**Kick-off: 100-vial autosampler tray**

Laboratories that run our gas chromatograph overnight still change vials by hand. They need an autosampler tray that keeps 100 samples at a set temperature, carries any vial to the injector and puts it back.

**Volume and price.** 3,000 a year. Parts and assembly under 350 euros, tooling apart.

**Vials.** 2 ml, 12 × 32 format: body 11.6 mm, neck up to 8.6 mm, 11 mm crimp cap, 5.4 mm high, its underside 28.4 mm above the vial's bottom. A carried vial passes at least 2 mm above the others. A missing vial is reported.

**Handling.** Technicians swap 25 vials at a time, without tools. Releasing a batch takes a push of 10 to 25 N.

**Temperature.** Water at 5 to 60 °C and 0.3 bar, from hoses of 6 mm bore.

**Fit.**
- The chromatograph has two 63 mm inlet openings, 82 mm apart front to back, with six M4 screws around them.
- Its flat top ends 125 mm left of the inlets; the tray may overhang there.
- The injector takes vials over 63 mm to the left of the front inlet's centre.
- Depth front to back: 370 mm at most, hoses aside.
- Mass: 3.6 kg at most, dry and without vials.
- A hand may lean on the outer edge with 30 N.

**Control.** The existing controller drives up to three stepping motors in eighth steps, at 1 A a phase or less, and reads 5 V signals, all through one cable. One such step may move a vial by 0.25 mm at most.

**Laboratory use.** A spill of 0.2 litre in the storage area must not reach the electronics. Surfaces are wiped with 70% ethanol; vial holders are washed in water and detergent. No oil or grease on anything that slides above the vials, as it would show up in the analysis.

# The design

### Standing racks under a turning arm

A hundred vials in one ring need at least 13 mm each: a 12.2 mm hole and 0.8 mm of wall. That ring is 100 × 13 / π = 414 mm across, over the 370 mm limit. So the vials stand in rows of five along the radius, at 84 to 145 mm, in 20 rows 18° apart.

Either the racks turn under a fixed arm, or they stand and the arm turns. Turning racks would drag their water hoses round or need a rotary water joint. I let the racks stand, as four quadrants of 25, and put a turret in the middle.

The row angle comes from the claw, which comes down beside a vial, 9.5 mm off its axis. At the inner wells its legs then pass the next row's caps by about 2 mm. With rows 15° apart they would land on those caps.

### Reaching the injector

The turret's axis stands 254.5 mm left of the inlets, so the 332 mm base stays clear of them. The hand-over point is then 192 mm from the axis. The claw sits 80 mm out with the arm at zero, so the arm must run out 112 mm. Its stroke is −2 to 114 mm.

### Three motors, and none for the grip

Turning, reaching and lifting use up the controller's three outputs, so the grip has to work without a motor. Two acetal fingers with a 7.4 mm mouth snap round the neck when the turret turns, and seat it in 8.7 mm. To let go, the arm lowers the vial into its well and swings away.

- **Turning.** One eighth step on a direct drive is 0.225°, or 0.75 mm at 192 mm: three times too coarse. An 18-tooth pinion in a 126-tooth ring makes it 0.11 mm. The 0.18 N m motor then gives 1.26 N m, or 8.7 N at the outer wells, for snapping.
- **Reaching.** A motor on the turret would add 170 g and four more heavy conductors to what turns. I stand it in the base, on the turret's axis, where its pinion meets a rack on the arm. The price is that turning also rolls the rack round the pinion, by 0.126 mm a degree, so the controller must turn both motors whenever the turret turns.
- **Lifting.** The lift motor sits in the arm's tail, where it balances the head. A belt runs forward to a 3:1 gear pair and a rack on the gripper. From 25 N mm the rack gets 25 × 3 / 15 = 5 N.

The claw lifts a vial 36.6 mm. A capped vial is 33.8 mm tall, so it passes 2.8 mm above the rest. A steel feeler rests on the cap and carries a magnet past a Hall switch, which reports a vial only with the gripper at the top.

### A cable that must not wind up

Ten conductors go to the arm. A ten-way slip ring would allow endless turning, but costs far more than a flat cable. From first row to last is only 342°, so a rolling loop of flat cable will do, with a hard stop that allows 352°.

### Sliding without oil

The arm runs on two 5 mm ground stainless rods in dry polymer bushes, and the acetal gripper on two 2.97 mm rods. A needle thrust bearing carries the turret, lower than the vials' caps. A coil spring holds the turret down and wedges a slit acetal cone between spindle and turret, which takes out the play.

### Racks that hold water

A rack milled from solid aluminium would weigh about 1 kg (365 cm³), and four of them alone would break the mass limit. I make each as a hollow polypropylene moulding with a welded floor, which water and detergent do not harm. Baffles lead the water along the rows. A riser behind each port opens just under the ceiling, so the water drives the air out.

At 0.3 bar the floor takes 0.03 N/mm² × 13,900 mm² = 417 N. It is therefore welded to the baffles as well as round its edge. The rack stands on its own skirt, so the weld does not set the height of the wells.

Two toes hook under guides by the turret, and a sprung tab catches 1.3 mm under the outer rim. Pressing the tab and tilting the rack 3° frees it.

### Spills and the overhang

The base has a trough between 82 and 142 mm radius, 5.5 mm deep, which holds about 0.24 litre even with its drain blocked. A dam round the turret stands 1 mm higher than the outer rim, so an overflow goes outwards.

The tray overhangs the chromatograph's left side. Two beams 38 mm deep run under the bracket's top and stand on feet 135 mm from the tray's axis. A 30 N hand on the outer edge and 35 N of loaded tray bend the beams with 30 × 265 + 35 × 99 = 11.4 N m at 99 mm from the axis, where they start to deepen towards the feet. With a mean thickness of 2.2 mm that is about 11 MPa if both share it, and about 16 MPa in the front one with the hand over it (8.7 N m on 530 mm³), even if the top plate carries nothing. Steel sleeves take the clamping force of the six screws, so the plastic does not creep under them.

### Materials and processes at 3,000 a year

- **Bracket, base, turret, arm core:** moulded in PBT-GF30. Base and bracket have some 0.2 m² of 3 mm wall; in aluminium that adds about 0.7 kg and takes the tray past 3.6 kg. Moulding asks for draft, ribs thinner than the walls, and slides for undercuts.
- **Racks:** one mould makes all 12,000 a year. The floor is unpigmented, so that a laser can weld through it. The barbs are separate mouldings, welded on a hot plate.
- **Covers and shells:** PC-ABS, with cored screw bosses.
- **Gears, pulleys, claw:** moulded acetal and PA6.
- **Deck:** 3 mm aluminium, laser-cut and painted, so it needs no tool.
- **Rods, axles, pins:** stainless bar, ground or turned.
- **Bought:** motors, belt, thrust bearing, bushes, magnets, optical switch, clips and screws.

### Order of assembly

Weld and leak-test the racks. Fit motors, pinions and board to the base, then bearing, turret, cone, spring and snap ring. Build the lift drive and gripper on the arm core and close the shells. Push the guide rods through the turret, lower the arm over them and slide them into its front seat. Tighten both holding plates through a hole in the base. Plug in the cables and close the bottom cover. Fit the deck to the bracket, lay the tray on it, tighten two knobs and snap in the racks.

### Check against the brief

- **100 vials, 25 at a time, no tools:** met for storing, and for swapping racks without water, once the arm has been turned clear of the rack. With water connected it is missed: the rack's hoses must be pulled off before another can take its place. At 60 °C that can scald a hand, so each rack's two hoses need couplings that shut on both sides and part by hand; their price and the pressure they take from the 0.3 bar are to be worked out. Picking up the innermost vial of the first row is to be tested; the claw needs to turn 1.5 mm past it, and the stop leaves 2.9 mm (see below).
- **Release push, 10 to 25 N:** estimated at 16 N; to be tested. The catch leaves room for a fingernail, not a whole fingertip, so the tab needs a pad that a fingertip can push, and its force worked out again.
- **2 mm above other vials:** met, 2.8 mm.
- **Missing vial reported:** to be tested; a cap raises the magnet only 2 mm past its switch, and it is read only with the gripper at the top.
- **Water:** the barbs' 7.8 mm crests suit a 6 mm hose, and their bore is 3.3 mm. How closely the samples follow the water, through 1.7 mm of polypropylene and with their caps in the open, isn't shown; it is to be measured at 5 and 60 °C. Welds at 0.3 bar and 60 °C are to be tested. A rack is emptied off the tray, once it is cool and its vials and hose ends are out of the way: turn it over and blow gently into one barb, so that the water leaves by the other. Turning alone is not enough, as even upside down the barbs stand above much of the water.
- **Inlets, screws and flat top:** met in size; two 63 mm openings 82 mm apart, six sleeves of 4.4 mm bore for M4, and feet 5.5 mm inside the top's left end. The screws' places are to be compared with the chromatograph's drawing.
- **Hand-over point:** met, with 2 mm of stroke to spare.
- **Depth, 370 mm:** met; 332 mm over the base, under 340 mm where the arm's tail swings.
- **Mass, 3.6 kg:** adds up to about 3.2 kg without the hose couplings; to be weighed with them.
- **30 N on the edge:** met on the beams' stress, 16 MPa at most where PBT-GF30 breaks at about 130 MPa; sag to be tested.
- **Motors and steps:** met; three motors of 0.8, 0.8 and 0.4 A, and 0.11 mm at worst. Their 12 leads, the 5 V supply pair and four 5 V signals share one 18-core cable.
- **Spill of 0.2 litre:** the trough holds it. Liquid running down the turret drips onto the dam's top edge, 0.2 mm from its inner side, so the turret needs a drip lip that reaches past the dam; the model has none yet. A quick spill between rack and turret has only 2.5 mm of dam above the ledge; to be tested.
- **Ethanol:** to be tested on the PC-ABS, above all at its screw bosses.
- **No oil above the vials:** met for rods, bushes, gears and axles, which run dry; the lift motor's own bearings are to be checked.
- **Price:** not costed; parts and assembly are to be added up against the 350 euros before release. Served by the flat cable, the single rack mould, dry bushes, and motors with home switches in place of encoders.

Two more weak spots. A vial leans before it snaps in, so the claw turns 1.5 mm past the well and back. At the first row 1° before the stop would be 1.47 mm at the inner well: 0.03 mm too little. The stop, with the optical switch beside it, therefore stands where the first row has 2°, or 2.9 mm, and the last keeps 352 − 342 − 2 = 8°, of which the claw needs 6.5° to come down beside a vial. And only the motors' holding torque keeps the axes in place; whether a raised gripper stays up when the power fails is to be tested, with a vial in its claw.

The model below still has bare barbs. I will not release the tray until their hoses have couplings, as pulling off a hot one can scald.

design.py (build123d, millimetres) builds the pieces and their assembly, and ends with product, the parts list, where each made piece names the folder of its shop programs. Its other words: bodies: what moves as one, the first standing still; joins: how the copies of a body hold; joints: a tree, each at 0 in the pose drawn; after: joints that move first; flexible: thin and springy; stops: copies that meet at the end of a range; couples: gears, screws, belts and cables; cables: drawn only; order: each copy with the way it comes from, and how far; show: about six seconds of the product at work; stands: false if it is held, hung or bolted down; mounted: what a wall, door or bench holds; along: threaded on before the wire is fixed; prop: only held or worked on; part_of: the larger machine; limbs: a latch, tab or flap that bends as part of its piece; yearly: how many are made in a year; spec: the ratings, loads, sizes and flows of such a product; turn: leaves its place by turning; aside: pushed off its place meanwhile; harnesses: wires and cables with their ends, holds and runs, cut to length. Part 1 of 2:

FILE: design.py
"""100-vial autosampler tray: four fixed quadrants round a turret whose arm turns, reaches and lifts."""

from math import acos, atan2, cos, degrees, pi, radians, sin, sqrt, tan

from build123d import *


CUT = Mode.SUBTRACT
FLIP = Rot(180, 0, 0)
DRAFT = 0.6
WALL = 3
PILOT, DEEP_PILOT, SMALL_PILOT, CLEAR = 2.3, 2.1, 1.75, 3.4  # holes for 2.9 and 2.2 thread-forming screws, and for M3

# Bracket and deck, about the tray's axis; the hole pattern is the chromatograph's own
DECK_Z, DECK_T = 62.5, 3
BRACKET_TOP = DECK_Z - DECK_T
BRACKET_R, FRONT_Y, BACK_Y, END_X, FLOOR_Z = 167, -122.5, 160, 291.5, 19
INLET_WELL = [(148, -46), (221.5, -119.5), (310, -119.5), (310, 157), (204, 157), (148, 99)]
SKIRT_EDGE = [(-200, 43), (90, 43), (141, 13), (141.5, 3), (330, 3)]
BEAM_EDGE = [(-107, 58), (-106, 27), (-89, 20), (99, 20), (135, 0), (141, 0), (141.5, 3), (183, 3), (184, 10), (212, 10), (213, 58)]
BEAM_Y, RIB_Y = (-110, 148), 31.5
INLETS, INLET_D = [(254.5, -13), (254.5, 69)], 63
TALL_BOSSES = [(198.5, -97), (191, RIB_Y), (192, 144.5)]
LOW_BOSSES = [(280.5, -60), (280.5, 24), (280.5, 147.5)]
POST_HOLES = [(267, -55), (267, 134.5)]
SMALL_HOLES = [(254.5, -60), (254.5, 143)]
DIMPLE_AT = (190, -2)
SLEEVE_D, SLEEVE_BORE, SLEEVE_Z, LOW_SLEEVE_TOP = 6, 4.4, 9, 17
WINDOW = (-120, 94, -73, 73)  # takes the tray's bottom cover
DECK_SCREWS = [(-140, -40), (-140, 40), (-20, 125), (110, -92), (110, 125)]
PIN_AT, PEG_AT = (-152, 0), (125, 0)  # they locate the tray
KNOBS, KNOB_D, KNOB_H = [(140, -101.5), (140, 101.5)], 25.5, 8
KNOB_SCREW_Z = 3

# Base, from the deck up
BASE_R, RIM_H, LEDGE_H = 166, 10, 8.5
SLOT_R0, SLOT_R1, SLOT_W = 159, 162.4, 16
HOOK_R, HOOK_RISE = 163.7, 0.35  # the tab's hook and its catch are undercut by 15 degrees
PEDESTAL_R, PEDESTAL_H, SPINDLE_H, CIRCLIP_H = 32.3, 26.5, 55, 50.5
DAM_R, DAM_H = 66, 11  # higher than the rim, it keeps spills from the motors
GUIDE_R, GUIDE_Z, GUIDE_TOP, GUIDE_Y, GUIDE_W = 68, 12.2, 13.8, 40, 6  # lips over the quadrants' toes
DIVIDERS = (76, 149)  # radii of the pegs between the quadrants
DRAIN_AT, CABLE_AT, CABLE_DROP, CABLE_GRIP = (-102, 0), (9, -42), 22, 6.6
TUB, TUB_DEPTH = (-78, 88, -58, 58), 45
TUB_SCREWS = [(x, y) for x in (-32, 32) for y in (-65, 65)]
MAIN_BOARD_X, MAIN_BOARD_DROP = 59, 5
MAIN_BOARD_HOLES = [(-16, -33), (-16, 33), (23, -20), (23, 20)]
VANE_R, VANE_ANGLE, STOP_ANGLE, SENSOR_ANGLE = 57, -125, 139, 133.5  # the stop leaves the claw 2 degrees past the first row

# Quadrants, from the base's ledge up
ROWS, WELL_R0, WELL_PITCH = [-36, -18, 0, 18, 36], 84, 15.25
WELL_D, MOUTH_D, WELL_FLOOR, FLARE_Z = 12.2, 18, 9, 22.5  # vial 12x32 hole
QUAD_R0, QUAD_R1, QUAD_GAP, QUAD_H, QUAD_WALL = 68.3, 156.3, 3.2, 29, 2
FLANGE_Z0, FLANGE_Z1 = 6, 10.5
SEAM_Z, FLOOR_T, SKIRT = 2.7, 2.5, 0.5  # a quadrant stands on its skirt, so the floor's weld has no part in the wells' height
BARB_ANGLE, BARB_R, BARB_D, BARB_L, BARB_BORE = 27, 159.4, 7.8, 10.6, 3.3
PORT_D = 5.2
TAB_W = 15
BAFFLES = [(88, 141), (80, 155), (69.5, 138), (80, 155), (88, 141)]  # under each row, from radius to radius
TOE_Z, TOE_TOP = RIM_H - LEDGE_H + 0.3, GUIDE_Z - LEDGE_H - 0.3
RISER_R, RISER_W, OVERFLOW_Z, OVERFLOW_D = 146, 11, 23.5, 4

# Turret, from its plate up; X lies along the arm
ARM_ANGLE = 76
TURRET_Z, TURRET_R, DRUM_BORE_R, SEAM_H, CHANNEL_H, CHANNEL_W = 94, 64.5, 61.2, 8, 23, 40
RING_TOP, RING_SCREW_R, RING_SCREW_ANGLES = -14, 58.5, (25, 200, 292)
BLOCK_X, STOP_X, TOWER_H = 28, 36, 43
CAP_SCREWS = [(46, -14), (-46, 14)]
LOOP_Z, LOOP_R0, LOOP_R1, LOOP_ENDS = 87, 36, 57, (-28, 162)  # a flat cable rolls between pedestal and drum
SHELF_R, SHELF_T = 39.6, 1.3  # the ring gear's web is that cable's floor, over the pinion
LINK_BOARD_AT, LINK_BOARD_HOLES = (-46.5, 0, 6), [(-3, -15), (5, -15)]

# Drives
MOTOR_PITCH, LIFT_MOTOR_PITCH = 26, 23  # NEMA 14 and NEMA 11
MODULE, PINION_TEETH, RING_TEETH = 0.8, 18, 126
FINE_MODULE, LIFT_PINION_TEETH, LIFT_GEAR_TEETH, PULLEY_TEETH = 0.5, 20, 60, 16
PINION_R = MODULE * PINION_TEETH / 2
THETA_MOTOR_X, THETA_MOTOR_DROP = PINION_R - MODULE * RING_TEETH / 2, 6.5
THETA_SCREW_Z, MESH_SET = 2, 0.2  # the theta motor shifts so far each way to set the mesh
LIFT_GEAR_R = FINE_MODULE * LIFT_GEAR_TEETH / 2
PULLEY_R, IDLER_R, BELT_T = 4.84, 4.5, 0.63  # GT2 belt
FLANGE_AT, LIFT_GEAR_FACE = (5.3, 6.6), (0.5, 4.5)  # along the axles

# Arm: X forward, Y up from its underside, Z toward the screw heads
ARM_Z, ARM_HALF, SHELL_WALL, SEAM_GAP = 119, 19, 2.2, 0.3
ARM_OUTLINE = [(-166, -10), (73, -10), (73, 88.5), (33.5, 88.5), (28, 45.5), (-100, 45.5), (-105.5, 57), (-162.5, 57)]
SHELL_SCREWS = [(46, 66), (19, 32), (-154, 19.5)]
CORE_OUTLINE = [(-160, 12), (56, 12), (60, 0), (69.5, 0), (69.5, 50), (73, 50), (73, 79), (38, 79), (33, 42), (-108, 42), (-108, 52.5), (-158, 52.5)]
WEB_Z0, WEB_Z1 = -16, -13.5
ROD_D, ROD_LENGTH, ROD_Y, ROD_SPREAD, SADDLES = 5, 197, 6, 9, (-152, 40)
BUSH_D, BUSH_Z = 7, ARM_Z + ROD_Y - TURRET_Z
LIFT_MOTOR, LIFT_PINION, LIFT_GEAR = (-129.8, 35.5), (47.5, 24), (47.5, 44)
IDLER, TENSIONER = (5, 30.3), (-3.5, 35.5)
TAKE_UP = 1  # the lift motor shifts so far each way to suit the belt
MOTOR_FACE, HUB_Z, HUB_L, BELT_Z, BELT_W = 4, 2, 11.6, 9, 4
LIFT_ROD_X, LIFT_RODS, LIFT_ROD_D, LIFT_ROD_LENGTH = 66.5, (1.5, 9.5), 2.97, 73
LIFT_ROD_SEATS = [(2, 0, 1), (3, LIFT_ROD_LENGTH, -1)]  # bore, height of its mouth and way in
ARM_BOARD_AT, ARM_BOARD_HOLES, LIFT_PLUG_X = (-59, 28.5, -11.6), [(-12, 4), (33, 5)], -44
HEAD_AT, HEAD_DEPTH = (84, 65.5, 0), 10.8
HEAD_ROOM, HEAD_SCREWS = (-16.2, 16.2, -20, 13.9), [(-11, -9), (11, 9)]
CLAW_X, GRIPPER_Y, CLAW_TOP, CLAW_T = 80, 41, -15, 2.7
CLAW_SEAT, CLAW_MOUTH, CLAW_W, CLAW_BEAD_Y, LEG = 8.7, 7.4, 11.6, -2.6, (3.7, 6, 6.2, 9.6)  # for the crimp 11 neck
NECK_TOP, CAP_H = 28.4, 5.4  # vial 12x32 with a crimp 11 cap
FEELER_X, FEELER_Y, FEELER_D, FEELER_GUIDE, MAST_Y, MAST_H = -2.8, -1, 4.5, 22, 8.3, 17.5
FEELER_LIFT, FEELER_TRAVEL, FEELER_TOP = 2, 4.4, 4  # a carried vial raises it by the first
RACK_X = LIFT_GEAR[0] + LIFT_GEAR_R - CLAW_X
MAGNET_AT, MAGNET_POCKET, MAST_POCKET, MAST_MAGNET_H = (-20, 3.2), 3.1, 2.9, 2
THETA_RANGE, REACH_RANGE, LIFT = [-168, 184], [-2, 114], 38

BASE = Pos(0, 0, DECK_Z)
TURRET = Pos(0, 0, TURRET_Z) * Rot(0, 0, ARM_ANGLE)
ARM = Pos(0, 0, ARM_Z) * Rot(0, 0, ARM_ANGLE) * Rot(90, 0, 0)
HEAD = Pos(HEAD_AT) * Rot(0, 90, 0)
GRIPPER = ARM * Pos(CLAW_X, GRIPPER_Y) * Rot(-90, 0, 0)
QUADRANTS = [BASE * Pos(0, 0, LEDGE_H) * Rot(0, 0, a) for a in (-90, 0, 90, 180)]


def polar(r, angle):
    return r * cos(radians(angle)), r * sin(radians(angle))


def outline(points, radius=0, grow=0):
    """A polygon, grown all round and with rounded corners."""
    with BuildSketch() as sketch:
        Polygon(*points, align=None)
        if grow:
            offset(amount=grow, kind=Kind.INTERSECTION)
        if radius:
            fillet(sketch.vertices(), radius)
    return sketch.sketch


def rectangle(x0, x1, y0, y1, radius=0, grow=0):
    return outline([(x0, y0), (x1, y0), (x1, y1), (x0, y1)], radius, grow)


def slot(d, travel):
    """A hole that is drawn out by travel to each side along X."""
    with BuildSketch() as sketch:
        SlotCenterToCenter(2 * travel, d)
    return sketch.sketch


def wedge(r0, r1, half):
    """Between two radii, and half degrees to each side of +X."""
    return outline([polar(r0, -half), polar(r1, -half), polar(r1, half), polar(r0, half)])


def pad(sketch, z0, z1, angle=DRAFT, mode=Mode.ADD):
    """Extrudes a sketch from z0 to z1; its sides lean in by the draft angle."""
    solid = Solid.extrude(sketch.face(), (0, 0, z1 - z0))
    if angle:
        solid = solid.draft(solid.faces().sort_by(Axis.Z)[1:-1], Plane.XY, angle if z1 > z0 else -angle)
    return add(Pos(0, 0, z0) * solid, mode=mode)


def boss(d, z0, z1, angle=DRAFT, mode=Mode.ADD):
    """A round boss or cored hole, d across at z1 and wider by its draft at z0."""
    root = d / 2 + abs(z1 - z0) * tan(radians(angle))
    return turned([(0, z0), (root, z0), (d / 2, z1), (0, z1)], mode)


def turned(points, mode=Mode.ADD):
    """Revolves a profile of (radius, height) about Z."""
    return add(Solid.revolve(Plane.XZ * outline(points).face(), 360, Axis.Z), mode=mode)


def groove(d, z, width):
    turned([(d / 2, z), (d / 2 + 2, z), (d / 2 + 2, z + width), (d / 2, z + width)], CUT)


def across(points, width, mode=Mode.ADD):
    """Extrudes a profile of (x, z) to both sides along Y."""
    return add(Solid.extrude(Plane.XZ.offset(width / 2) * outline(points).face(), (0, width, 0)), mode=mode)


def gear(module, teeth, tip=1, root=1.25, play=0.1):
    """A 20 degree involute wheel with a tooth on +X; tip, root and play are in modules."""
    pitch = module * teeth / 2
    base, top, foot = pitch * cos(radians(20)), pitch + tip * module, pitch - root * module

    def flank(r, side, k=0):
        roll = acos(min(base / r, 1))
        half = (pi / 2 - play) / teeth + tan(radians(20)) - radians(20) - tan(roll) + roll
        return polar(r, 360 * k / teeth + side * degrees(half))

    with BuildLine() as tooth:
        for side in (-1, 1):
            ThreePointArc(flank(max(base, foot), side), flank(pitch, side), flank(top, side))
            if base > foot:
                Line(flank(foot, side), flank(base, side))
        Line(flank(top, -1), flank(top, 1))
        Line(flank(foot, 1), flank(foot, -1, 1))
    return Face(Wire([place * edge for place in PolarLocations(0, teeth).local_locations for edge in tooth.edges()]))


def rack(module, first, last, back):
    """The points of a rack along X with teeth toward +Y, its pitch line on Y = 0 and a gap at X = 0."""
    flanks = [(-1.18, -1.25), (-0.36, 1), (0.36, 1), (1.18, -1.25)]
    teeth = [(module * ((k + 0.5) * pi + x), module * y) for k in range(first, last) for x, y in flanks]
    return [*teeth, (teeth[-1][0], -back), (teeth[0][0], -back)]


def tube(d, bore, length):
    with BuildPart() as piece:
        turned([(bore / 2, 0), (d / 2, 0), (d / 2, length), (bore / 2, length)])
    return piece.part


# Bracket


def bracket_plan(grow):
    with BuildSketch() as plan:
        Circle(BRACKET_R + grow)
        add(rectangle(0, END_X + grow, -200, 200))
        add(rectangle(-200, 400, FRONT_Y - grow, BACK_Y + grow), mode=Mode.INTERSECT)
    return plan.sketch


def inlet_well(grow):
    """The sunken room over the inlets, with its sloping wall on the tray's side."""
    with BuildPart() as well:
        pad(outline(INLET_WELL, grow=grow), BRACKET_TOP, FLOOR_Z - grow)
        split(bisect_by=Plane((148.5, 0, BRACKET_TOP), z_dir=(cos(radians(29)), 0, sin(radians(29)))).offset(-grow))
    return well.part


def make_bracket():
    with BuildPart() as beam:
        pad(rectangle(-110, 220, -1.3, 1.3), BRACKET_TOP, 0)
        across(BEAM_EDGE, 10, Mode.INTERSECT)
    with BuildPart() as bracket:
        pad(bracket_plan(0.6), 0, BRACKET_TOP)
        pad(bracket_plan(0.6 - WALL), 0, BRACKET_TOP - WALL, mode=CUT)
        add(inlet_well(WALL))
        across([*SKIRT_EDGE, (330, -5), (-200, -5)], 400, CUT)
        with Locations([(0, y) for y in BEAM_Y]):
            add(beam.part)
        for x in (-60, 30):  # cross ribs
            pad(rectangle(x - 1, x + 1, *BEAM_Y), BRACKET_TOP - 1, 44)
        pad(rectangle(*WINDOW, 12, 2.5), BRACKET_TOP - 1, 44)
        pad(rectangle(*WINDOW, 10), 43, BRACKET_TOP, mode=CUT)
        with Locations(TALL_BOSSES):
            boss(12.5, BRACKET_TOP - 1, SLEEVE_Z)
        pad(bracket_plan(0.6), 0, BRACKET_TOP, mode=Mode.INTERSECT)
        add(inlet_well(0), mode=CUT)
        for y in (FRONT_Y + 1.3, BACK_Y - 1.3):  # lips that stand on the chromatograph
            pad(rectangle(194, END_X - 0.5, y - 0.9, y + 0.9), 3, 0)
        with BuildPart(mode=Mode.PRIVATE) as rib:
            pad(rectangle(140, END_X, -1.8, 1.8), FLOOR_Z - 1, BRACKET_TOP)
            across([(147, BRACKET_TOP), (170, FLOOR_Z - 1), (300, FLOOR_Z - 1), (300, 32), (252.5, 32), (203, BRACKET_TOP)], 10, Mode.INTERSECT)
            pad(rectangle(267, 270, -6, 6), FLOOR_Z - 1, 32, 2)
        add(Pos(0, RIB_Y) * rib.part)
        with BuildPart(mode=Mode.PRIVATE) as hood:  # over the inlet's gas lines
            pad(rectangle(197, 221.5, 150, 158), FLOOR_Z - 1, BRACKET_TOP)
            split(bisect_by=Plane((0, 150, 49), z_dir=(0, 3, -2)))
        add(hood.part)
        pad(rectangle(202, 218.5, 153, 157), FLOOR_Z - WALL, 49, mode=CUT)
        with Locations(TALL_BOSSES):
            boss(10, FLOOR_Z - 1, BRACKET_TOP, 1.3)
            boss(SLEEVE_D + 0.15, SLEEVE_Z, BRACKET_TOP - 12, mode=CUT)
        with Locations(LOW_BOSSES + POST_HOLES):
            boss(12.5, FLOOR_Z - 1, SLEEVE_Z)
        with Locations(TALL_BOSSES + LOW_BOSSES):
            boss(SLEEVE_D + 0.15, SLEEVE_Z, BRACKET_TOP, 0, CUT)
        with Locations(LOW_BOSSES):
            boss(9, FLOOR_Z, LOW_SLEEVE_TOP, 20, CUT)
        with Locations(POST_HOLES):
            boss(7.5, SLEEVE_Z, FLOOR_Z, 0, CUT)
        with Locations(DIMPLE_AT):
            boss(9.5, FLOOR_Z, FLOOR_Z - 0.6, 20, CUT)
        with Locations(SMALL_HOLES):
            boss(4, FLOOR_Z, FLOOR_Z - WALL, 0, CUT)
        with BuildSketch(Plane.XY.offset(FLOOR_Z)):
            with Locations(INLETS):
                Circle(INLET_D / 2)
                Polygon((-38, 3.5), (-38, -3.5), (-28, -8), (-28, 8), align=None)
                with Locations((-50, 0)):
                    SlotOverall(52, 7)
            for inlet, angle in zip(INLETS, (120, 38)):  # keys for the inlet's cup
                with Locations(inlet), PolarLocations(INLET_D / 2 + 1, 2, angle - 6, 24):
                    Circle(2.5, mode=CUT)
        extrude(amount=-WALL, mode=CUT)
        with Locations(DECK_SCREWS):
            boss(8, BRACKET_TOP - 1, BRACKET_TOP - 10)
            boss(4, BRACKET_TOP, BRACKET_TOP - 8, 0, CUT)
        with Locations(KNOBS + [PEG_AT, PIN_AT]):
            boss(10, BRACKET_TOP, BRACKET_TOP - WALL, 0, CUT)
    return bracket.part


def make_deck():
    with BuildPart() as deck:
        with BuildSketch():
            add(bracket_plan(-0.8))
            add(rectangle(-45, 51, -160, -100, 6))  # ledge for a bar code reader
            add(outline(INLET_WELL), mode=CUT)
            add(outline([(220, -130), (320, -130), (320, 170), (202, 170), (202, 0), (220, 0)]), mode=CUT)
            add(rectangle(140, TALL_BOSSES[1][0], RIB_Y - 5, RIB_Y + 5))
            with Locations(TALL_BOSSES):
                Circle(6)
            add(rectangle(*WINDOW, 10), mode=CUT)
            with Locations(PEG_AT):
                SlotOverall(9, 6.2, mode=CUT)
        extrude(amount=DECK_T)
        with Locations((0, 0, DECK_T)):
            with Locations(TALL_BOSSES):
                CounterSinkHole(2.5, 4.5, counter_sink_angle=90)  # M4 flat heads
            with Locations(DECK_SCREWS):
                CounterSinkHole(CLEAR / 2, 3.4, counter_sink_angle=90)
            with Locations(KNOBS):
                Hole(2.7)
            with Locations(PIN_AT):
                Hole(2)
    return deck.part


def make_long_sleeve():
    return tube(SLEEVE_D, SLEEVE_BORE, BRACKET_TOP - SLEEVE_Z)


def make_short_sleeve():
    return tube(SLEEVE_D, SLEEVE_BORE, LOW_SLEEVE_TOP - SLEEVE_Z)


POST_BUSH = [(2, -8), (3.3, -8), (3.79, -7.5), (3.79, 0), (4.75, 0), (4.75, 4), (4.25, 4.5), (2, 4.5)]
POST_GROOVE = (6.6, -3.5, 2)
ALIGNMENT_PIN = [(0, -3.5), (1.7, -3.5), (2.03, -3), (2.03, 0), (2.9, 0), (2.9, 4), (2, 5), (0, 5)]


def make_post_bush():
    """Takes the injector's M4 mounting post; it is set hot, and the plastic flows into its knurl and groove."""
    with BuildPart() as bush:
        turned(POST_BUSH)
        groove(*POST_GROOVE)
    return bush.part


def make_alignment_pin():
    with BuildPart() as pin:
        turned(ALIGNMENT_PIN)
    return pin.part


def knurled_head():
    with BuildSketch() as section:
        Circle(3.5)
        with PolarLocations(3.7, 12):
            Circle(0.55, mode=CUT)
    return section.sketch


def make_knob():
    """Its underside clamps the base's rim, then its stem seats on the deck; the screw's knurled head is moulded into the hub."""
    with BuildPart() as knob:
        boss(KNOB_D, 0, KNOB_H)
        fillet(knob.edges().sort_by(Axis.Z)[-1], 0.6)
        boss(KNOB_D - 4, KNOB_H, 2.5, mode=CUT)
        with PolarLocations(0, 3, 10, 180):
            pad(rectangle(-11.5, 11.5, -0.75, 0.75), 2, KNOB_H)
        boss(10, 2, KNOB_H)
        boss(8, 0, 0.2 - RIM_H)
        boss(5.6, KNOB_H, KNOB_SCREW_Z + 4, 3, CUT)
        add(Pos(0, 0, KNOB_SCREW_Z) * make_knob_screw(socket=False), mode=CUT)
    return knob.part


# Base

BASE_UPPER = [(11.1, PEDESTAL_H), (12.1, PEDESTAL_H), (12.4, SPINDLE_H), (14.9, SPINDLE_H), (15.2, PEDESTAL_H), (30.2, PEDESTAL_H),
              (30.25, PEDESTAL_H + 4.6), (PEDESTAL_R - 0.2, PEDESTAL_H + 4.6), (PEDESTAL_R + 0.1, WALL), (DAM_R - 1.8, WALL), (DAM_R - 1.6, DAM_H), (DAM_R - 0.1, DAM_H), (DAM_R, LEDGE_H),
              (80, LEDGE_H), (82, WALL), (142, WALL), (144, LEDGE_H), (157.1, LEDGE_H), (157.3, RIM_H), (BASE_R - 0.6, RIM_H), (BASE_R - 0.2, RIM_H - 0.4), (BASE_R, 0)]
BASE_LOWER = [(163.8, 0), (163.7, RIM_H - WALL), (158.8, RIM_H - WALL), (158.6, LEDGE_H - WALL), (146, LEDGE_H - WALL), (144, 0), (80, 0),
              (78, LEDGE_H - WALL), (DAM_R + 1.2, LEDGE_H - WALL), (DAM_R + 1, 0), (PEDESTAL_R - 2.6, 0), (PEDESTAL_R - 2.9, PEDESTAL_H - WALL), (11.1, PEDESTAL_H - WALL)]


def at_toes(profile, width):
    """What two strips along +X, one at each of a quadrant's toes, take out of a turned profile."""
    heights = [z for _, z in profile]
    with BuildPart() as pair:
        turned(profile)
        pad(rectangle(0, 80, GUIDE_Y - width / 2, GUIDE_Y + width / 2), min(heights), max(heights), mode=Mode.INTERSECT)
        mirror(about=Plane.XZ)
    return pair.part


def make_base():
    guides = at_toes([(DAM_R - 1.5, LEDGE_H), (GUIDE_R, LEDGE_H), (GUIDE_R - 0.1, RIM_H), (DAM_R - 0.2, RIM_H), (DAM_R - 0.2, GUIDE_Z),
                      (GUIDE_R, GUIDE_Z), (GUIDE_R - 0.3, GUIDE_TOP), (DAM_R - 1.45, GUIDE_TOP)], GUIDE_W)
    with BuildPart() as divider:  # leads two quadrants to their places
        across([(-2.7, 0), (2.7, 0), (2.65, 1.5), (0.8, 5), (-0.8, 5), (-2.65, 1.5)], 4)
        pad(rectangle(-4, 4, -1.2, 1.2), 0, 5, mode=Mode.INTERSECT)
    with BuildPart() as base:
        turned(BASE_UPPER + BASE_LOWER)
        groove(28.6, CIRCLIP_H - 0.1, 1.6)  # DIN 471 30
        pad(rectangle(14, 16.2, -1.05, 1.05), PEDESTAL_H, 39)  # key for the cup washer
        with PolarLocations(0, 4 * len(ROWS)):
            pad(rectangle(SLOT_R0, SLOT_R1, -SLOT_W / 2, SLOT_W / 2), RIM_H, RIM_H - WALL, 0, CUT)
        with PolarLocations(0, 4):
            pad(rectangle(163.5, 165.6, -7.8, 7.8), RIM_H - 1, RIM_H + 2.5)  # catch for the tab, with its lead-in
            across([(161, RIM_H - WALL), (SLOT_R1, RIM_H - WALL), (164.9, RIM_H + 3), (161, RIM_H + 3)], SLOT_W, CUT)
            pad(rectangle(SLOT_R1, HOOK_R + 0.6, -SLOT_W / 2, SLOT_W / 2), 0, RIM_H - WALL, mode=CUT)  # room for the hook, and its undercut
            across([(SLOT_R1, RIM_H - WALL), (SLOT_R1, RIM_H - WALL - HOOK_RISE), (HOOK_R, RIM_H - WALL)], TAB_W)
            add(guides)
            with Locations([Rot(0, 0, 45) * Pos(0, r, LEDGE_H) for r in DIVIDERS]):
                add(divider.part)
        with PolarLocations(0, 9, 18, 324):  # fins that carry the flat cable's inner turn
            pad(rectangle(PEDESTAL_R - 1, SHELF_R - 1, -0.9, 0.9), WALL, TURRET_Z + RING_TOP - DECK_Z - 0.2)
        with Locations((0, 0, PEDESTAL_H)), GridLocations(MOTOR_PITCH, MOTOR_PITCH, 2, 2):
            CounterSinkHole(CLEAR / 2, 3.4, WALL, 90)
        with Locations((THETA_MOTOR_X, 0)):
            boss(26.5, 0, -THETA_MOTOR_DROP)
            with PolarLocations(MOTOR_PITCH / sqrt(2), 2, 90):
                pad(rectangle(-7, 3.7, -3.7, 3.7, 3), 0, -THETA_MOTOR_DROP)
                boss(CLEAR, -THETA_MOTOR_DROP, WALL, mode=CUT)
                boss(6.4, WALL, THETA_SCREW_Z, mode=CUT)
            pad(slot(22.2, MESH_SET), -THETA_MOTOR_DROP, 0, mode=CUT)
            boss(18, 0, WALL, 0, CUT)
        with Locations(Rot(0, 0, STOP_ANGLE)):
            pad(wedge(54.4, DAM_R - 1, 1.9), WALL, 12)
        with Locations(Rot(0, 0, SENSOR_ANGLE) * Pos(VANE_R, 0)):
            with Locations((9.5, 0)):
                boss(6, 0, LEDGE_H, 0)
                boss(PILOT, 0, 7.5, 0, CUT)
            with Locations((-9.5, 0)):
                boss(3, 0, -2.5)
            pad(rectangle(-6.4, 6.4, -3.4, 3.4), 0, WALL, 0, CUT)
        pad(rectangle(LOOP_R0 - 1.5, LOOP_R0 + 1.5, -7, 7), 0, WALL, 0, CUT)  # slot and rib for the flat cable
        with Locations(Rot(0, 0, LOOP_ENDS[0]) * Pos(LOOP_R0, 0)):
            pad(rectangle(0, 2.4, -3.5, 3.5), WALL, LOOP_Z + 6 - DECK_Z)
        with Locations(polar(SADDLES[0], ARM_ANGLE)):  # access to either holding screw, with the arm run to that end
            boss(8, 0, LEDGE_H, 0, CUT)
        with Locations(TUB_SCREWS):
            boss(6.2, LEDGE_H - 1, 0)
            boss(PILOT, 0, 7.2, 0, CUT)
        with Locations((MAIN_BOARD_X, 0)), Locations(MAIN_BOARD_HOLES):
            boss(6, 0, -MAIN_BOARD_DROP)
            boss(PILOT, -MAIN_BOARD_DROP, 2, 0, CUT)
        with Locations(CABLE_AT):
            pad(rectangle(-9, 9, -1.2, 1.2), 0, -CABLE_DROP)
            with GridLocations(18, 0, 2, 1):
                boss(6, 0, -CABLE_DROP)
                boss(DEEP_PILOT, -CABLE_DROP, -7, mode=CUT)
        with Locations(PIN_AT):
            boss(9.5, LEDGE_H - 1, 0)
            boss(6, 0, LEDGE_H - WALL, mode=CUT)
        with Locations(PEG_AT):
            boss(5.9, 0, -DECK_T)
            boss(2.5, -DECK_T, 0, mode=CUT)
        with Locations(DRAIN_AT):
            boss(19.5, 0, -7)
            boss(12, -7, WALL, 0, CUT)  # M12 x 1.5
            boss(16, -7, -5.85, 0, CUT)  # O-ring 12 x 1.5
    return base.part


def make_bottom_cover():
    with BuildPart() as cover:
        pad(rectangle(*TUB, 12), 0, -TUB_DEPTH, 2)
        fillet(cover.edges().group_by(Axis.Z)[0], 4)
        for x, y in TUB_SCREWS:
            pad(rectangle(x - 5, x + 5, *sorted((y * 0.8, y * 1.08)), 3), 0, -WALL)
        room = pad(rectangle(*TUB, 9.8, -2.2), 0, 2.2 - TUB_DEPTH, 2, Mode.PRIVATE).solid()
        add(room.fillet(1.8, room.edges().group_by(Axis.Z)[0]), mode=CUT)
        with Locations(TUB_SCREWS):
            boss(CLEAR, 0, -WALL, 0, CUT)
        with Locations((CABLE_AT[0], TUB[2])):
            pad(rectangle(-7, 7, -8, 8), 0, -CABLE_DROP - 13, 4, CUT)
        with Locations((-25, 0)), GridLocations(9, 0, 9, 1):  # vents under the motors
            pad(rectangle(-1.5, 1.5, -20, 20, 1.4), -TUB_DEPTH, 2.2 - TUB_DEPTH, 0, CUT)
    return cover.part


def make_cable_cover():
    """A saddle that squeezes the cable's jacket against the base."""
    with BuildPart() as cover:
        with BuildSketch(Plane.XZ):
            add(rectangle(-13, 13, -2.5, 0))
            add(outline([(-6.1, 6), (-5.8, -9.3), (5.8, -9.3), (6.1, 6)], 5.5))
            add(outline([(-3.8, 6), (-3.55, -CABLE_GRIP), (3.55, -CABLE_GRIP), (3.8, 6)], 3.5), mode=CUT)
            add(rectangle(-13, 13, 0, 10), mode=CUT)
        extrude(amount=4, both=True)
        pad(rectangle(-13, 13, -4, 4, 2), 0, -10, 1, Mode.INTERSECT)
        with GridLocations(18, 0, 2, 1):
            Hole(CLEAR / 2)
    return cover.part


# Quadrants


def sector(inset, inner=0):
    """A quadrant's plan, about +X; inner sets its inner edge back further."""
    with BuildSketch() as plan:
        Circle(QUAD_R1 - inset)
        Circle(QUAD_R0 + inset + inner, mode=CUT)
        with Locations((QUAD_GAP + inset, QUAD_GAP + inset)):
            Rectangle(200, 200, align=Align.MIN, mode=Mode.INTERSECT)
    return Rot(0, 0, -45) * plan.sketch


WELLS = [polar(WELL_R0 + k * WELL_PITCH, a) for a in ROWS for k in range(5)]
TAB = [(155.5, 12.3), (160, 12.3), (160.2, 6.5), (162.2, 2.5), (162.3, -2.3), (HOOK_R, HOOK_RISE - 2.3), (HOOK_R, -2.6), (162, -5),
       (160.9, -5), (160.8, 2.2), (158.9, 6.2), (158.8, 11.1), (157.3, 11.1), (156.9, 10.2), (155.5, 10.2)]
TOE = [(DAM_R + 0.4, TOE_Z), (QUAD_R0 + 0.5, TOE_Z), (QUAD_R0 + 0.5, TOE_TOP), (DAM_R + 0.7, TOE_TOP), (DAM_R + 0.45, TOE_TOP - 0.3)]
PORTS = [Rot(0, 0, a) for a in (-BARB_ANGLE, BARB_ANGLE)]
BARBS = [port * Pos(BARB_R, 0, FLANGE_Z1) * Rot(0, 90, 0) for port in PORTS]
BARB = [(BARB_D / 2, 1.6), (3.2, 1.7), (3.2, 3.5), (BARB_D / 2, 3.6), (3.2, 7), (BARB_D / 2, 7.1), (3.1, BARB_L)]  # for hose of 6 mm bore
OVERFLOWS = [port * Pos(RISER_R + 1, 0, OVERFLOW_Z) * Rot(0, -120, 0) * Pos(0, 0, 2.5) for port in PORTS]
WATERWAYS = [(place, PORT_D, 6) for place in BARBS] + [(place, OVERFLOW_D, 5) for place in OVERFLOWS]  # mouth, drill and depth
GATE_Y = 110  # a flat on the flange's corner


def riser():
    """Walls in a port, which opens to the jacket only under the ceiling, so that the water drives the air out first."""
    half = [(RISER_R, RISER_W / 2), (QUAD_R1 - 1.2, RISER_W / 2), (QUAD_R1 - 1.2, RISER_W / 2 - 1.8), (RISER_R + 1.8, RISER_W / 2 - 1.8)]
    return outline([*half[::-1], *[(x, -y) for x, y in half]])


def make_quadrant(drilled=True):
    r, ceiling, bottom = WELL_D / 2, QUAD_H - QUAD_WALL, WELL_FLOOR - 1.7
    with BuildPart() as water:  # the jacket round the wells
        pad(sector(QUAD_WALL, SKIRT), SEAM_Z, ceiling, 1)
        with Locations(WELLS):
            turned([(0, bottom), (r + 1.7, bottom), (r + 1.9, FLARE_Z - 0.5), (MOUTH_D / 2 + 1.1, ceiling), (0, ceiling)], CUT)
        for angle, (r0, r1) in zip(ROWS, BAFFLES):
            with Locations(Rot(0, 0, angle)):
                pad(rectangle(WELL_R0, r1 + 1.3, -4, 4), ceiling, bottom, mode=CUT)
                if r0 < QUAD_R0 + QUAD_WALL:
                    pad(rectangle(r0, WELL_R0, -1.1, 1.1), ceiling, bottom, mode=CUT)
        for side in (-1, 1):  # the corner wells are tied to the side walls
            with Locations(Pos(polar(WELL_R0, side * ROWS[-1])) * Rot(0, 0, side * 135)):
                pad(rectangle(0, 10, -4.5, 4.5), ceiling, bottom, mode=CUT)
    with BuildPart() as tab:
        across(TAB, TAB_W + 1)
        with Locations(Rot(0, 0, 90)):  # its nose tapers, to find the slot
            half = [(TAB_W / 2 - 1.8, TAB[7][1]), (TAB_W / 2, TAB[6][1]), (TAB_W / 2 - 0.2, 13)]
            across([*half, *[(-y, z) for y, z in half[::-1]]], 2 * BASE_R, Mode.INTERSECT)
    with BuildPart() as quadrant:
        pad(sector(-QUAD_WALL), FLANGE_Z1, FLANGE_Z0, 1)
        pad(rectangle(0, 170, -GATE_Y, GATE_Y), FLANGE_Z1, FLANGE_Z0, 0, Mode.INTERSECT)
        pad(rectangle(QUAD_R1 - 1, 170, -SLOT_W / 2, SLOT_W / 2), FLANGE_Z0, FLANGE_Z1, mode=CUT)
        pad(sector(-SKIRT, SKIRT), FLANGE_Z1, 0)
        pad(sector(0.4, SKIRT), 0, SEAM_Z, 1, CUT)  # rebate for the floor
        add(at_toes(TOE, GUIDE_W - 1))
        pad(sector(0), FLANGE_Z0, QUAD_H + 1, 1)
        pad(sector(1.9), QUAD_H + 1, QUAD_H, 10, CUT)
        add(tab.part)
        with Locations(BARBS):
            boss(BARB_D, -4.5, 0, 0)
        add(water.part, mode=CUT)
        for angle, span in zip(ROWS, BAFFLES):  # with the wells above them they lead the water in and out twice
            with Locations(Rot(0, 0, angle)):
                pad(rectangle(*span, -0.75, 0.75), bottom, SEAM_Z)
        with Locations(PORTS):
            pad(riser(), ceiling, SEAM_Z)
        if drilled:
            for mouth, d, depth in WATERWAYS:
                add(mouth * tube(d, 0, -depth), mode=CUT)
        with Locations(WELLS):
            turned([(0, WELL_FLOOR), (r, WELL_FLOOR), (r + 0.13, FLARE_Z), (MOUTH_D / 2, QUAD_H), (MOUTH_D / 2 + 0.02, QUAD_H + 1), (0, QUAD_H + 1)], CUT)
    return quadrant.part


def make_barb():
    """As moulded: its collar and the quadrant's stub each have 0.4 of stock for a ring-shaped hot plate; the spigot centres it and shields the bore."""
    with BuildPart() as barb:  # a piece of its own, as no slide runs at its angle
        turned([(0, -2.5), (PORT_D / 2 - 0.05, -2.5), (PORT_D / 2 - 0.05, 0), (BARB_D / 2, 0), *BARB, (0, BARB_L)])
        boss(BARB_BORE, -2.5, BARB_L, mode=CUT)
    return barb.part


def make_quadrant_floor():
    """Unpigmented, so that a laser welds it through its face to the rebate, the baffles and the risers."""
    with BuildPart() as floor:
        pad(sector(0.7, SKIRT), SEAM_Z - FLOOR_T, SEAM_Z, 1)
    return floor.part


# Turret


def make_turret(reamed=True):
    with BuildPart() as turret:
        turned([(16.8, 0), (DRUM_BORE_R, 0), (DRUM_BORE_R + 0.15, RING_TOP), (62.3, RING_TOP), (62.35, RING_TOP - 3), (TURRET_R + 0.1, RING_TOP - 3),
                (TURRET_R - 0.2, SEAM_H), (62.2, SEAM_H), (62.1, WALL), (20, WALL), (19.9, 5.4), (18.25, 5.4), (16.85, 4)])
        with Locations([Rot(0, 0, a) * Pos(RING_SCREW_R, 0) for a in RING_SCREW_ANGLES]):
            pad(rectangle(-3.3, 5.3, -3.3, 3.3, 2.4), 0, RING_TOP)
            boss(DEEP_PILOT, RING_TOP, 0, mode=CUT)
        with PolarLocations(0, 2):  # walls for the bushes; their ribs are the arm's end stops
            pad(rectangle(BLOCK_X - 2.2, BLOCK_X + 2.2, -15.7, 15.7), WALL, BUSH_Z + 5.5)
            with GridLocations(0, 28.2, 1, 2):
                pad(rectangle(BLOCK_X, STOP_X + 0.3, -1.6, 1.6), WALL, BUSH_Z + 5.5)
            with Locations((BLOCK_X, 0)):
                pad(rectangle(-2.2, 2.2, -3, 3), WALL, TOWER_H)
                boss(2, TOWER_H, TOWER_H + 1.8, 0)
            if reamed:
                with Locations([Pos(0, y, BUSH_Z) * Rot(0, 90, 0) for y in (-ROD_SPREAD, ROD_SPREAD)]):
                    boss(BUSH_D, BLOCK_X - 3, STOP_X + 1, 0, CUT)
        with Locations(CAP_SCREWS):
            boss(6.2, WALL, CHANNEL_H - 6)
            boss(DEEP_PILOT, CHANNEL_H - 6, WALL, mode=CUT)
        with Locations(LINK_BOARD_AT[:2]):
            pad(rectangle(-6, 6, 6, 8), WALL, LINK_BOARD_AT[2])
            with Locations(LINK_BOARD_HOLES):
                boss(5, WALL, LINK_BOARD_AT[2])
                boss(SMALL_PILOT, LINK_BOARD_AT[2], 0, 0, CUT)
        pad(rectangle(-LOOP_R1 - 1.6, 1.6 - LOOP_R1, -7.5, 7.5), 0, WALL, 0, CUT)  # slot and rib for the flat cable
        with Locations(Rot(0, 0, LOOP_ENDS[1]) * Pos(LOOP_R1, 0)):
            pad(rectangle(0.15, 2.25, -3.5, 3.5), 0, LOOP_Z - 6 - TURRET_Z)
    return turret.part


NAME_PLATE_T = 0.4
FLANK = Pos(0, CHANNEL_W / 2, 31.3) * Rot(-7.5, 0, 0)  # the sloping top beside the arm


def cap_body(inset):
    with BuildPart() as body:
        boss(2 * (TURRET_R - 1.7 - inset), SEAM_H + 0.8, 33, 4)
        for place in (FLANK, Rot(0, 0, 180) * FLANK):
            split(bisect_by=Plane(place).offset(-inset), keep=Keep.BOTTOM)
        pad(rectangle(-80, 80, -CHANNEL_W / 2, CHANNEL_W / 2, grow=inset + 0.2), 33, CHANNEL_H - inset, 1, CUT)
        fillet(body.edges().sort_by(SortBy.LENGTH)[-3:-1], 1.5 - inset / 3)
    return body.part


def name_plate_plan(grow):
    with BuildSketch() as plan:
        with Locations((0, -CHANNEL_W / 2)):
            Circle(60.5 + grow)
        add(rectangle(-70, 70, 1.5, 9.8, grow=grow), mode=Mode.INTERSECT)
    return plan.sketch


def make_turret_cover():
    with BuildPart() as cover:
        add(cap_body(0))
        add(cap_body(SHELL_WALL), mode=CUT)
        with PolarLocations(0, 2), Locations(FLANK):
            pad(name_plate_plan(0.5), 0, -NAME_PLATE_T, 15, CUT)
        pad(rectangle(-STOP_X - 1, STOP_X + 1, -16.5, 16.5, 1), CHANNEL_H, CHANNEL_H - 3, 0, CUT)
        pad(rectangle(-47, 0, -8.3, 8.3, 1), CHANNEL_H, CHANNEL_H - 3, 0, CUT)  # access to the flat cable's socket
        with Locations(CAP_SCREWS):
            boss(10.4, CHANNEL_H - 1, CHANNEL_H - 6)
            boss(6.6, CHANNEL_H, CHANNEL_H - 3.5, mode=CUT)
            boss(CLEAR, CHANNEL_H, CHANNEL_H - 6, 0, CUT)
    return cover.part


def make_name_plate():
    with BuildPart() as plate:
        pad(name_plate_plan(0), 0, NAME_PLATE_T, 0)
    return plate.part


def make_ring_gear():
    with BuildPart() as ring:
        turned([(SHELF_R, 0), (61.9, 0), (61.85, -2.5), (53.8, -2.5), (53.7, -8), (45, -8), (45, -SHELF_T), (SHELF_R, -SHELF_T)])
        with PolarLocations(61.7, 6):  # crush ribs centre it in the turret
            boss(1.1, 0, -2.5)
        pad(gear(MODULE, RING_TEETH, 1.5, 0.75, -0.05), -SHELF_T, -8, 0, CUT)
        with Locations([polar(RING_SCREW_R, a) for a in RING_SCREW_ANGLES]):
            Hole(1.55)
        with Locations(Rot(0, 0, VANE_ANGLE)):  # the lug meets the stop, the vane under it darkens the theta sensor
            pad(wedge(53.5, 61, 2.2), -2.5, -8.5)
            pad(wedge(VANE_R - 1, VANE_R + 1, 2.1), -8.5, -13.5)
    return ring.part


def shaft_section(d):
    """A 5 mm motor shaft with its flat."""
    with BuildSketch() as section:
        Circle(d / 2)
        add(rectangle(-3, 3, d / 2 - 0.5, 3), mode=CUT)
    return section.sketch


def make_theta_pinion():
    with BuildPart() as pinion:
        pad(gear(MODULE, PINION_TEETH), 0, 6, 0)
        boss(7.9, 0, -9)  # seats on the end of the shaft's flat, and a spring ring keeps it tight
        pad(shaft_section(5.1), -9, -6.5, 1.5, CUT)
        pad(shaft_section(4.95), -6.5, 6, 0, CUT)
    return pinion.part


def make_reach_pinion():
    with BuildPart() as pinion:
        pad(gear(MODULE, PINION_TEETH), 0, 5, 0)
        boss(10, 0, -24, 1)
        boss(7.6, -24, -38, 1)  # a spring ring keeps it tight on the shaft
        pad(shaft_section(5.25), -38, -29, 0.9, CUT)
        pad(shaft_section(4.95), -29, -23, 0, CUT)
        boss(5.5, 5, -23, 1, CUT)
    return pinion.part


def make_cup_washer():
    """The spring wedges its slit cone between spindle and turret, which so runs without play; its rim meets the shim ring if the turret lifts."""
    with BuildPart() as washer:
        turned([(15.1, 0), (15.16, -5.5), (16.45, -5.5), (16.5, -2.35), (18.85, 0), (20.9, 0), (20.75, 11.5), (19.45, 11.5), (19.3, 1.5), (15.15, 1.5)])
        pad(rectangle(0, 22, -1.1, 1.1), -5.5, 12, mode=CUT)
    return washer.part


SPRING_D, SPRING_WIRE, SPRING_L = 38, 2, 10.5  # holds the turret down on its bearing


def make_turret_spring():
    return tube(SPRING_D, SPRING_D - 2 * SPRING_WIRE, SPRING_L)


def make_flex_cover():
    """Carries the arm's flat cable over the reach pinion, and the magnet for the arm's home."""
    with BuildPart() as cover:
        pad(rectangle(-BLOCK_X - 2.5, BLOCK_X + 4, -6, 6, 1), 0, 2)
        with GridLocations(2 * BLOCK_X, 0, 2, 1):
            Hole(1.1)
        with Locations(MAGNET_AT):
            boss(MAGNET_POCKET, 0, 1, 0, CUT)
    return cover.part


# Arm


def make_guide_rod():
    return tube(ROD_D - 0.02, 0, ROD_LENGTH)


LIFT_ROD_PROFILE = [(0, 0), (0.7, 0), (0.98, 0.3), (0.98, 3.05), (1.35, 3.05), (LIFT_ROD_D / 2, 3.2),
                    (LIFT_ROD_D / 2, LIFT_ROD_LENGTH - 0.3), (1.2, LIFT_ROD_LENGTH), (0, LIFT_ROD_LENGTH)]
LIFT_ROD_GROOVE = (2.3, 68.1, 0.7)  # for DIN 6799 2.3


def make_lift_rod():
    """A slip fit: its shoulder stands on the lower lug, and with the clip under the upper one drawn, it comes out and frees the gripper."""
    with BuildPart() as rod:
        turned(LIFT_ROD_PROFILE)
        groove(*LIFT_ROD_GROOVE)
    return rod.part


HOLDING_W, HOLDING_T, HOLDING_TOE, HOLDING_BEND, HOLDING_H = 24, 1.5, -4, 4, 12.5
HOLDING_SEAT, HOLDING_Y = ROD_D / 2 - 0.5, ROD_Y - ROD_D / 2 - HOLDING_T


def make_holding_plate():
    """Clamps both guide rods; its flange stiffens it, stops the rods' ends and lies against the saddle, so that it cannot turn."""
    back = HOLDING_BEND + 2 * HOLDING_T
    with BuildPart() as plate:
        with BuildSketch(Plane.XZ):
            add(rectangle(-20, back, 0, 20, 2 * HOLDING_T))
            add(rectangle(-20, back, 0, 20, HOLDING_T, -HOLDING_T), mode=CUT)
            add(rectangle(HOLDING_TOE, back, 0, HOLDING_H), mode=Mode.INTERSECT)
        extrude(amount=HOLDING_W / 2, both=True)
        fillet(plate.edges().filter_by(lambda edge: abs(edge.length - HOLDING_T) < 0.01), HOLDING_T / 2)
        Hole(CLEAR / 2)
    return plate.part


LEAD_WINDOW = (-2, 6, 8.2, 12)  # for the sensor board's lead
MOTOR_BAY = (-14.6 - TAKE_UP, 16 + TAKE_UP, -14.6, 14.6)  # about the lift motor's shaft


def axle_seat(z0, z1, reamed):
    boss(3 if reamed else 2.3, z0, z1, 0 if reamed else DRAFT, CUT)


def make_arm_core(reamed=True):
    with BuildPart() as core:
        pad(outline(CORE_OUTLINE), WEB_Z0, WEB_Z1)
        with BuildPart(mode=Mode.PRIVATE) as bar:
            with Locations((0, 14.5, -PINION_R)):
                across(rack(MODULE, -49, 4, 7), 5)
            pad(rectangle(-130, 20, 12.5, 16.5), WEB_Z1, 0, mode=Mode.INTERSECT)
        add(bar.part)
        pad(rectangle(-104, -10, 39.65, 41.9), WEB_Z1, 6)  # roof for the flat cable
        with Locations(LIFT_MOTOR):
            pad(rectangle(-17 - TAKE_UP, 15 + TAKE_UP, -14.3, 16.9), WEB_Z1, MOTOR_FACE + 2.5)
            pad(rectangle(*MOTOR_BAY), WEB_Z0, MOTOR_FACE, mode=CUT)
            pad(slot(22.1, TAKE_UP), MOTOR_FACE, MOTOR_FACE + 2.5, 0, CUT)
            with GridLocations(LIFT_MOTOR_PITCH, LIFT_MOTOR_PITCH, 2, 2):
                pad(slot(2.7, TAKE_UP), MOTOR_FACE, MOTOR_FACE + 2.5, 0, CUT)
        for x, facing in zip(SADDLES, (180, 0)):  # seats for the ends of the guide rods
            with Locations(Pos(x, 13.7) * Rot(0, 0, facing)):
                pad(rectangle(-4.3, HOLDING_BEND + HOLDING_T - 0.1, -1.7, 1.7), WEB_Z0, 13.9)
            with Locations(Pos(x, ROD_Y) * Rot(90, 0, facing)):
                pad(rectangle(-2, 3.2, -13.8, 13.8), -7, HOLDING_SEAT)
                boss(6.4, -7, HOLDING_SEAT)
                boss(PILOT, HOLDING_SEAT, -7.3, 0, CUT)
                with GridLocations(0, 2 * ROD_SPREAD, 1, 2):
                    pad(rectangle(-3, 4, -2.55, 2.55), HOLDING_SEAT, 0, 1, CUT)
                    with Locations(Rot(0, 90, 0)):
                        boss(ROD_D, -3, 4, 0, CUT)
        with Locations(SHELL_SCREWS):
            boss(11, WEB_Z1, 0)
            boss(7, WEB_Z0, -SHELL_WALL, mode=CUT)
            boss(CLEAR, -SHELL_WALL, 0, 0, CUT)
        with Locations(LIFT_PINION, LIFT_GEAR):
            boss(7, WEB_Z1, HUB_Z - 0.1)
            axle_seat(HUB_Z, WEB_Z0, reamed)
        with Locations(ARM_BOARD_AT[:2]), Locations(ARM_BOARD_HOLES):
            boss(5, WEB_Z1, ARM_BOARD_AT[2])
            boss(SMALL_PILOT, WEB_Z0, ARM_BOARD_AT[2], 0, CUT)
        with Locations((ARM_BOARD_AT[0] + LIFT_PLUG_X, ARM_BOARD_AT[1])):  # backs the lift motor's socket
            boss(3, WEB_Z1, ARM_BOARD_AT[2])
        with Locations(TENSIONER):
            boss(6.4, WEB_Z1, HUB_Z - 2.6)
            boss(DEEP_PILOT, HUB_Z, WEB_Z1, mode=CUT)
        pad(rectangle(62.5, 69.5, 0, 3.1), WEB_Z0, 1.6)  # lugs for the lift rods, and the gripper's stops
        pad(rectangle(62.5, 71.5, 68.9, LIFT_ROD_LENGTH), WEB_Z1, 1.6)
        if reamed:
            with Locations([Pos(LIFT_ROD_X, 0, -z) * Rot(-90, 0, 0) for z in LIFT_RODS]):
                for d, mouth, inward in LIFT_ROD_SEATS:
                    boss(d, mouth - inward, mouth + 5 * inward, 0, CUT)
        pad(rectangle(70.3, 73, 50, 79), WEB_Z0, 14.3)
        with Locations(HEAD), Locations(HEAD_SCREWS):
            boss(5, -12, -1.6)
            boss(SMALL_PILOT, -1.6, -11, 0, CUT)
        with Locations(HEAD):
            pad(rectangle(*LEAD_WINDOW), -10, -14, mode=CUT)
    return core.part


def shell_body(side, inset, z0=SEAM_GAP):
    with BuildPart() as body:
        pad(outline(ARM_OUTLINE, grow=-inset), side * z0, side * (ARM_HALF - inset), 3)
        fillet([e for e in body.edges() if side * e.center().Z > 1], 3 - inset)
    return body.part


def shell_openings(side):
    """The open underside, the gripper's slot and the window behind the head cover."""
    with BuildPart() as openings:
        pad(rectangle(-170, 80, -20, 0.2), -side * 2, side * ARM_HALF)
        pad(rectangle(66, 80, -5, 52), -side * 2, 7 if side > 0 else -12)
        pad(rectangle(66, 80, 49.5, 79.5), -side * 2, 14.6 if side > 0 else -16.3)
    return openings.part


def shell(side):
    with BuildPart() as half:
        add(shell_body(side, 0))
        if side < 0:  # tongue and rebate
            pad(outline(ARM_OUTLINE, 1.8, -1.1), -1, 1.2)
        else:
            pad(outline(ARM_OUTLINE, 1.8, -1), 0, 1.8, 3, CUT)
        add(shell_body(side, SHELL_WALL, -2), mode=CUT)
        add(shell_openings(side), mode=CUT)
    return half.part


def make_right_shell():
    with BuildPart() as half:
        add(shell(1))
        with Locations(SHELL_SCREWS):
            boss(6.6, ARM_HALF - 1, 0)
            boss(11.2, ARM_HALF - 1, ARM_HALF - 4.7)
            boss(8, ARM_HALF, ARM_HALF - 3, 2, CUT)
            boss(3.2, 0, ARM_HALF - 3, mode=CUT)
        with Locations(LIFT_PINION):  # keeps the belt on its pulley
            turned([(3.9, ARM_HALF - 1), (4, 14), (5.4, 14), (5.5, ARM_HALF - 1)])
    return half.part


def make_left_shell():
    with BuildPart() as half:
        add(shell(-1))
        with Locations(SHELL_SCREWS):
            boss(6.7, 1 - ARM_HALF, -SHELL_WALL)
            boss(DEEP_PILOT, -SHELL_WALL, SHELL_WALL - ARM_HALF, mode=CUT)
    return half.part


def make_head_cover():
    with BuildPart() as cover:
        pad(rectangle(-18, 18, -15.5, 15.7, 1.5), -HEAD_DEPTH, 2.5, 1)
        fillet(cover.edges().group_by(Axis.Z)[-1], 1)
        pad(rectangle(*HEAD_ROOM), -HEAD_DEPTH, 0.5, 1, CUT)
        with Locations(HEAD_SCREWS):
            boss(5, 1, 0)
            Hole(1.25)
    return cover.part


def pulley_section():
    with BuildSketch() as section:
        Circle(PULLEY_R)
        with PolarLocations(PULLEY_R - 0.15, PULLEY_TEETH):
            Circle(0.6, mode=CUT)
    return section.sketch


def make_motor_pulley():
    with BuildPart() as pulley:
        pad(pulley_section(), 0, -6.5, 0)
        boss(13, 0, 1.5)
        pad(shaft_section(4.95), -6.5, 1.5, 0, CUT)
    return pulley.part

def make_pinion_pulley():
    with BuildPart() as pulley:
        pad(Rot(0, 0, 180 / LIFT_PINION_TEETH) * gear(FINE_MODULE, LIFT_PINION_TEETH), 0, FLANGE_AT[0], 0)
        boss(13, *FLANGE_AT)
        pad(pulley_section(), FLANGE_AT[1], HUB_L, 0)
        Hole(1.6)
    return pulley.part


def make_lift_gear():
    with BuildPart() as wheel:
        pad(gear(FINE_MODULE, LIFT_GEAR_TEETH), *LIFT_GEAR_FACE, 0)
        for z, depth in zip(LIFT_GEAR_FACE, (1, -1)):
            boss(24, z, z + depth, 5, CUT)
        boss(7, 2, 0)
        boss(6.8, 2, HUB_L)
        Hole(1.6)
    return wheel.part


def make_smooth_pulley():
    with BuildPart() as pulley:
        boss(6.4, FLANGE_AT[0], 0)
        boss(11.4, *FLANGE_AT[::-1])
        boss(2 * IDLER_R - 0.1, FLANGE_AT[1], HUB_L)
        Hole(1.6)
    return pulley.part


def make_tensioner(reamed=True):
    """Trims the belt's tension once the motor is set; its screw clamps it."""
    reach = Vector(IDLER) - Vector(TENSIONER)
    with BuildPart() as lever:
        with BuildSketch():
            SlotCenterPoint(reach / 2, reach, 7.2)
        extrude(amount=-2.5, taper=1)
        Hole(CLEAR / 2)
        with Locations(reach):
            boss(6.6, -2.5, AXLE_ENDS[0])
            axle_seat(0, AXLE_ENDS[0], reamed)
    return lever.part


AXLE_D, AXLE_ENDS, AXLE_GROOVE = 3.03, (-9, HUB_L + 2), (2.3, HUB_L + 0.1, 0.7)  # groove for DIN 6799 2.3


def make_axle():
    """The end that is pressed in is knurled."""
    with BuildPart() as axle:
        boss(AXLE_D, *AXLE_ENDS, 0)
        chamfer(axle.edges().filter_by(GeomType.CIRCLE), 0.3)
        groove(*AXLE_GROOVE)
    return axle.part


GRIPPER_BORES = [((LIFT_ROD_X - CLAW_X, LIFT_RODS[0]), 3.03, 26), ((FEELER_X, FEELER_Y), FEELER_D + 0.1, FEELER_GUIDE)]


def finger():
    """Half of the claw: a stiff jaw with a round lead-in, on a leg that bends and twists."""
    bead = (CLAW_W - CLAW_MOUTH) / 4
    with BuildPart() as half:
        pad(rectangle(*LEG), 0, CLAW_TOP - CLAW_T)
        with BuildSketch(Plane.XY.offset(CLAW_TOP)):
            add(rectangle(3, CLAW_W / 2, CLAW_BEAD_Y, LEG[2] + 1))
            with Locations((0, -CLAW_SEAT / 2)):
                SlotCenterToCenter(CLAW_SEAT, CLAW_SEAT, 90, mode=CUT)
            with Locations((CLAW_W / 2 - bead, CLAW_BEAD_Y)):
                Circle(bead)
        extrude(amount=-CLAW_T)
    return half.part
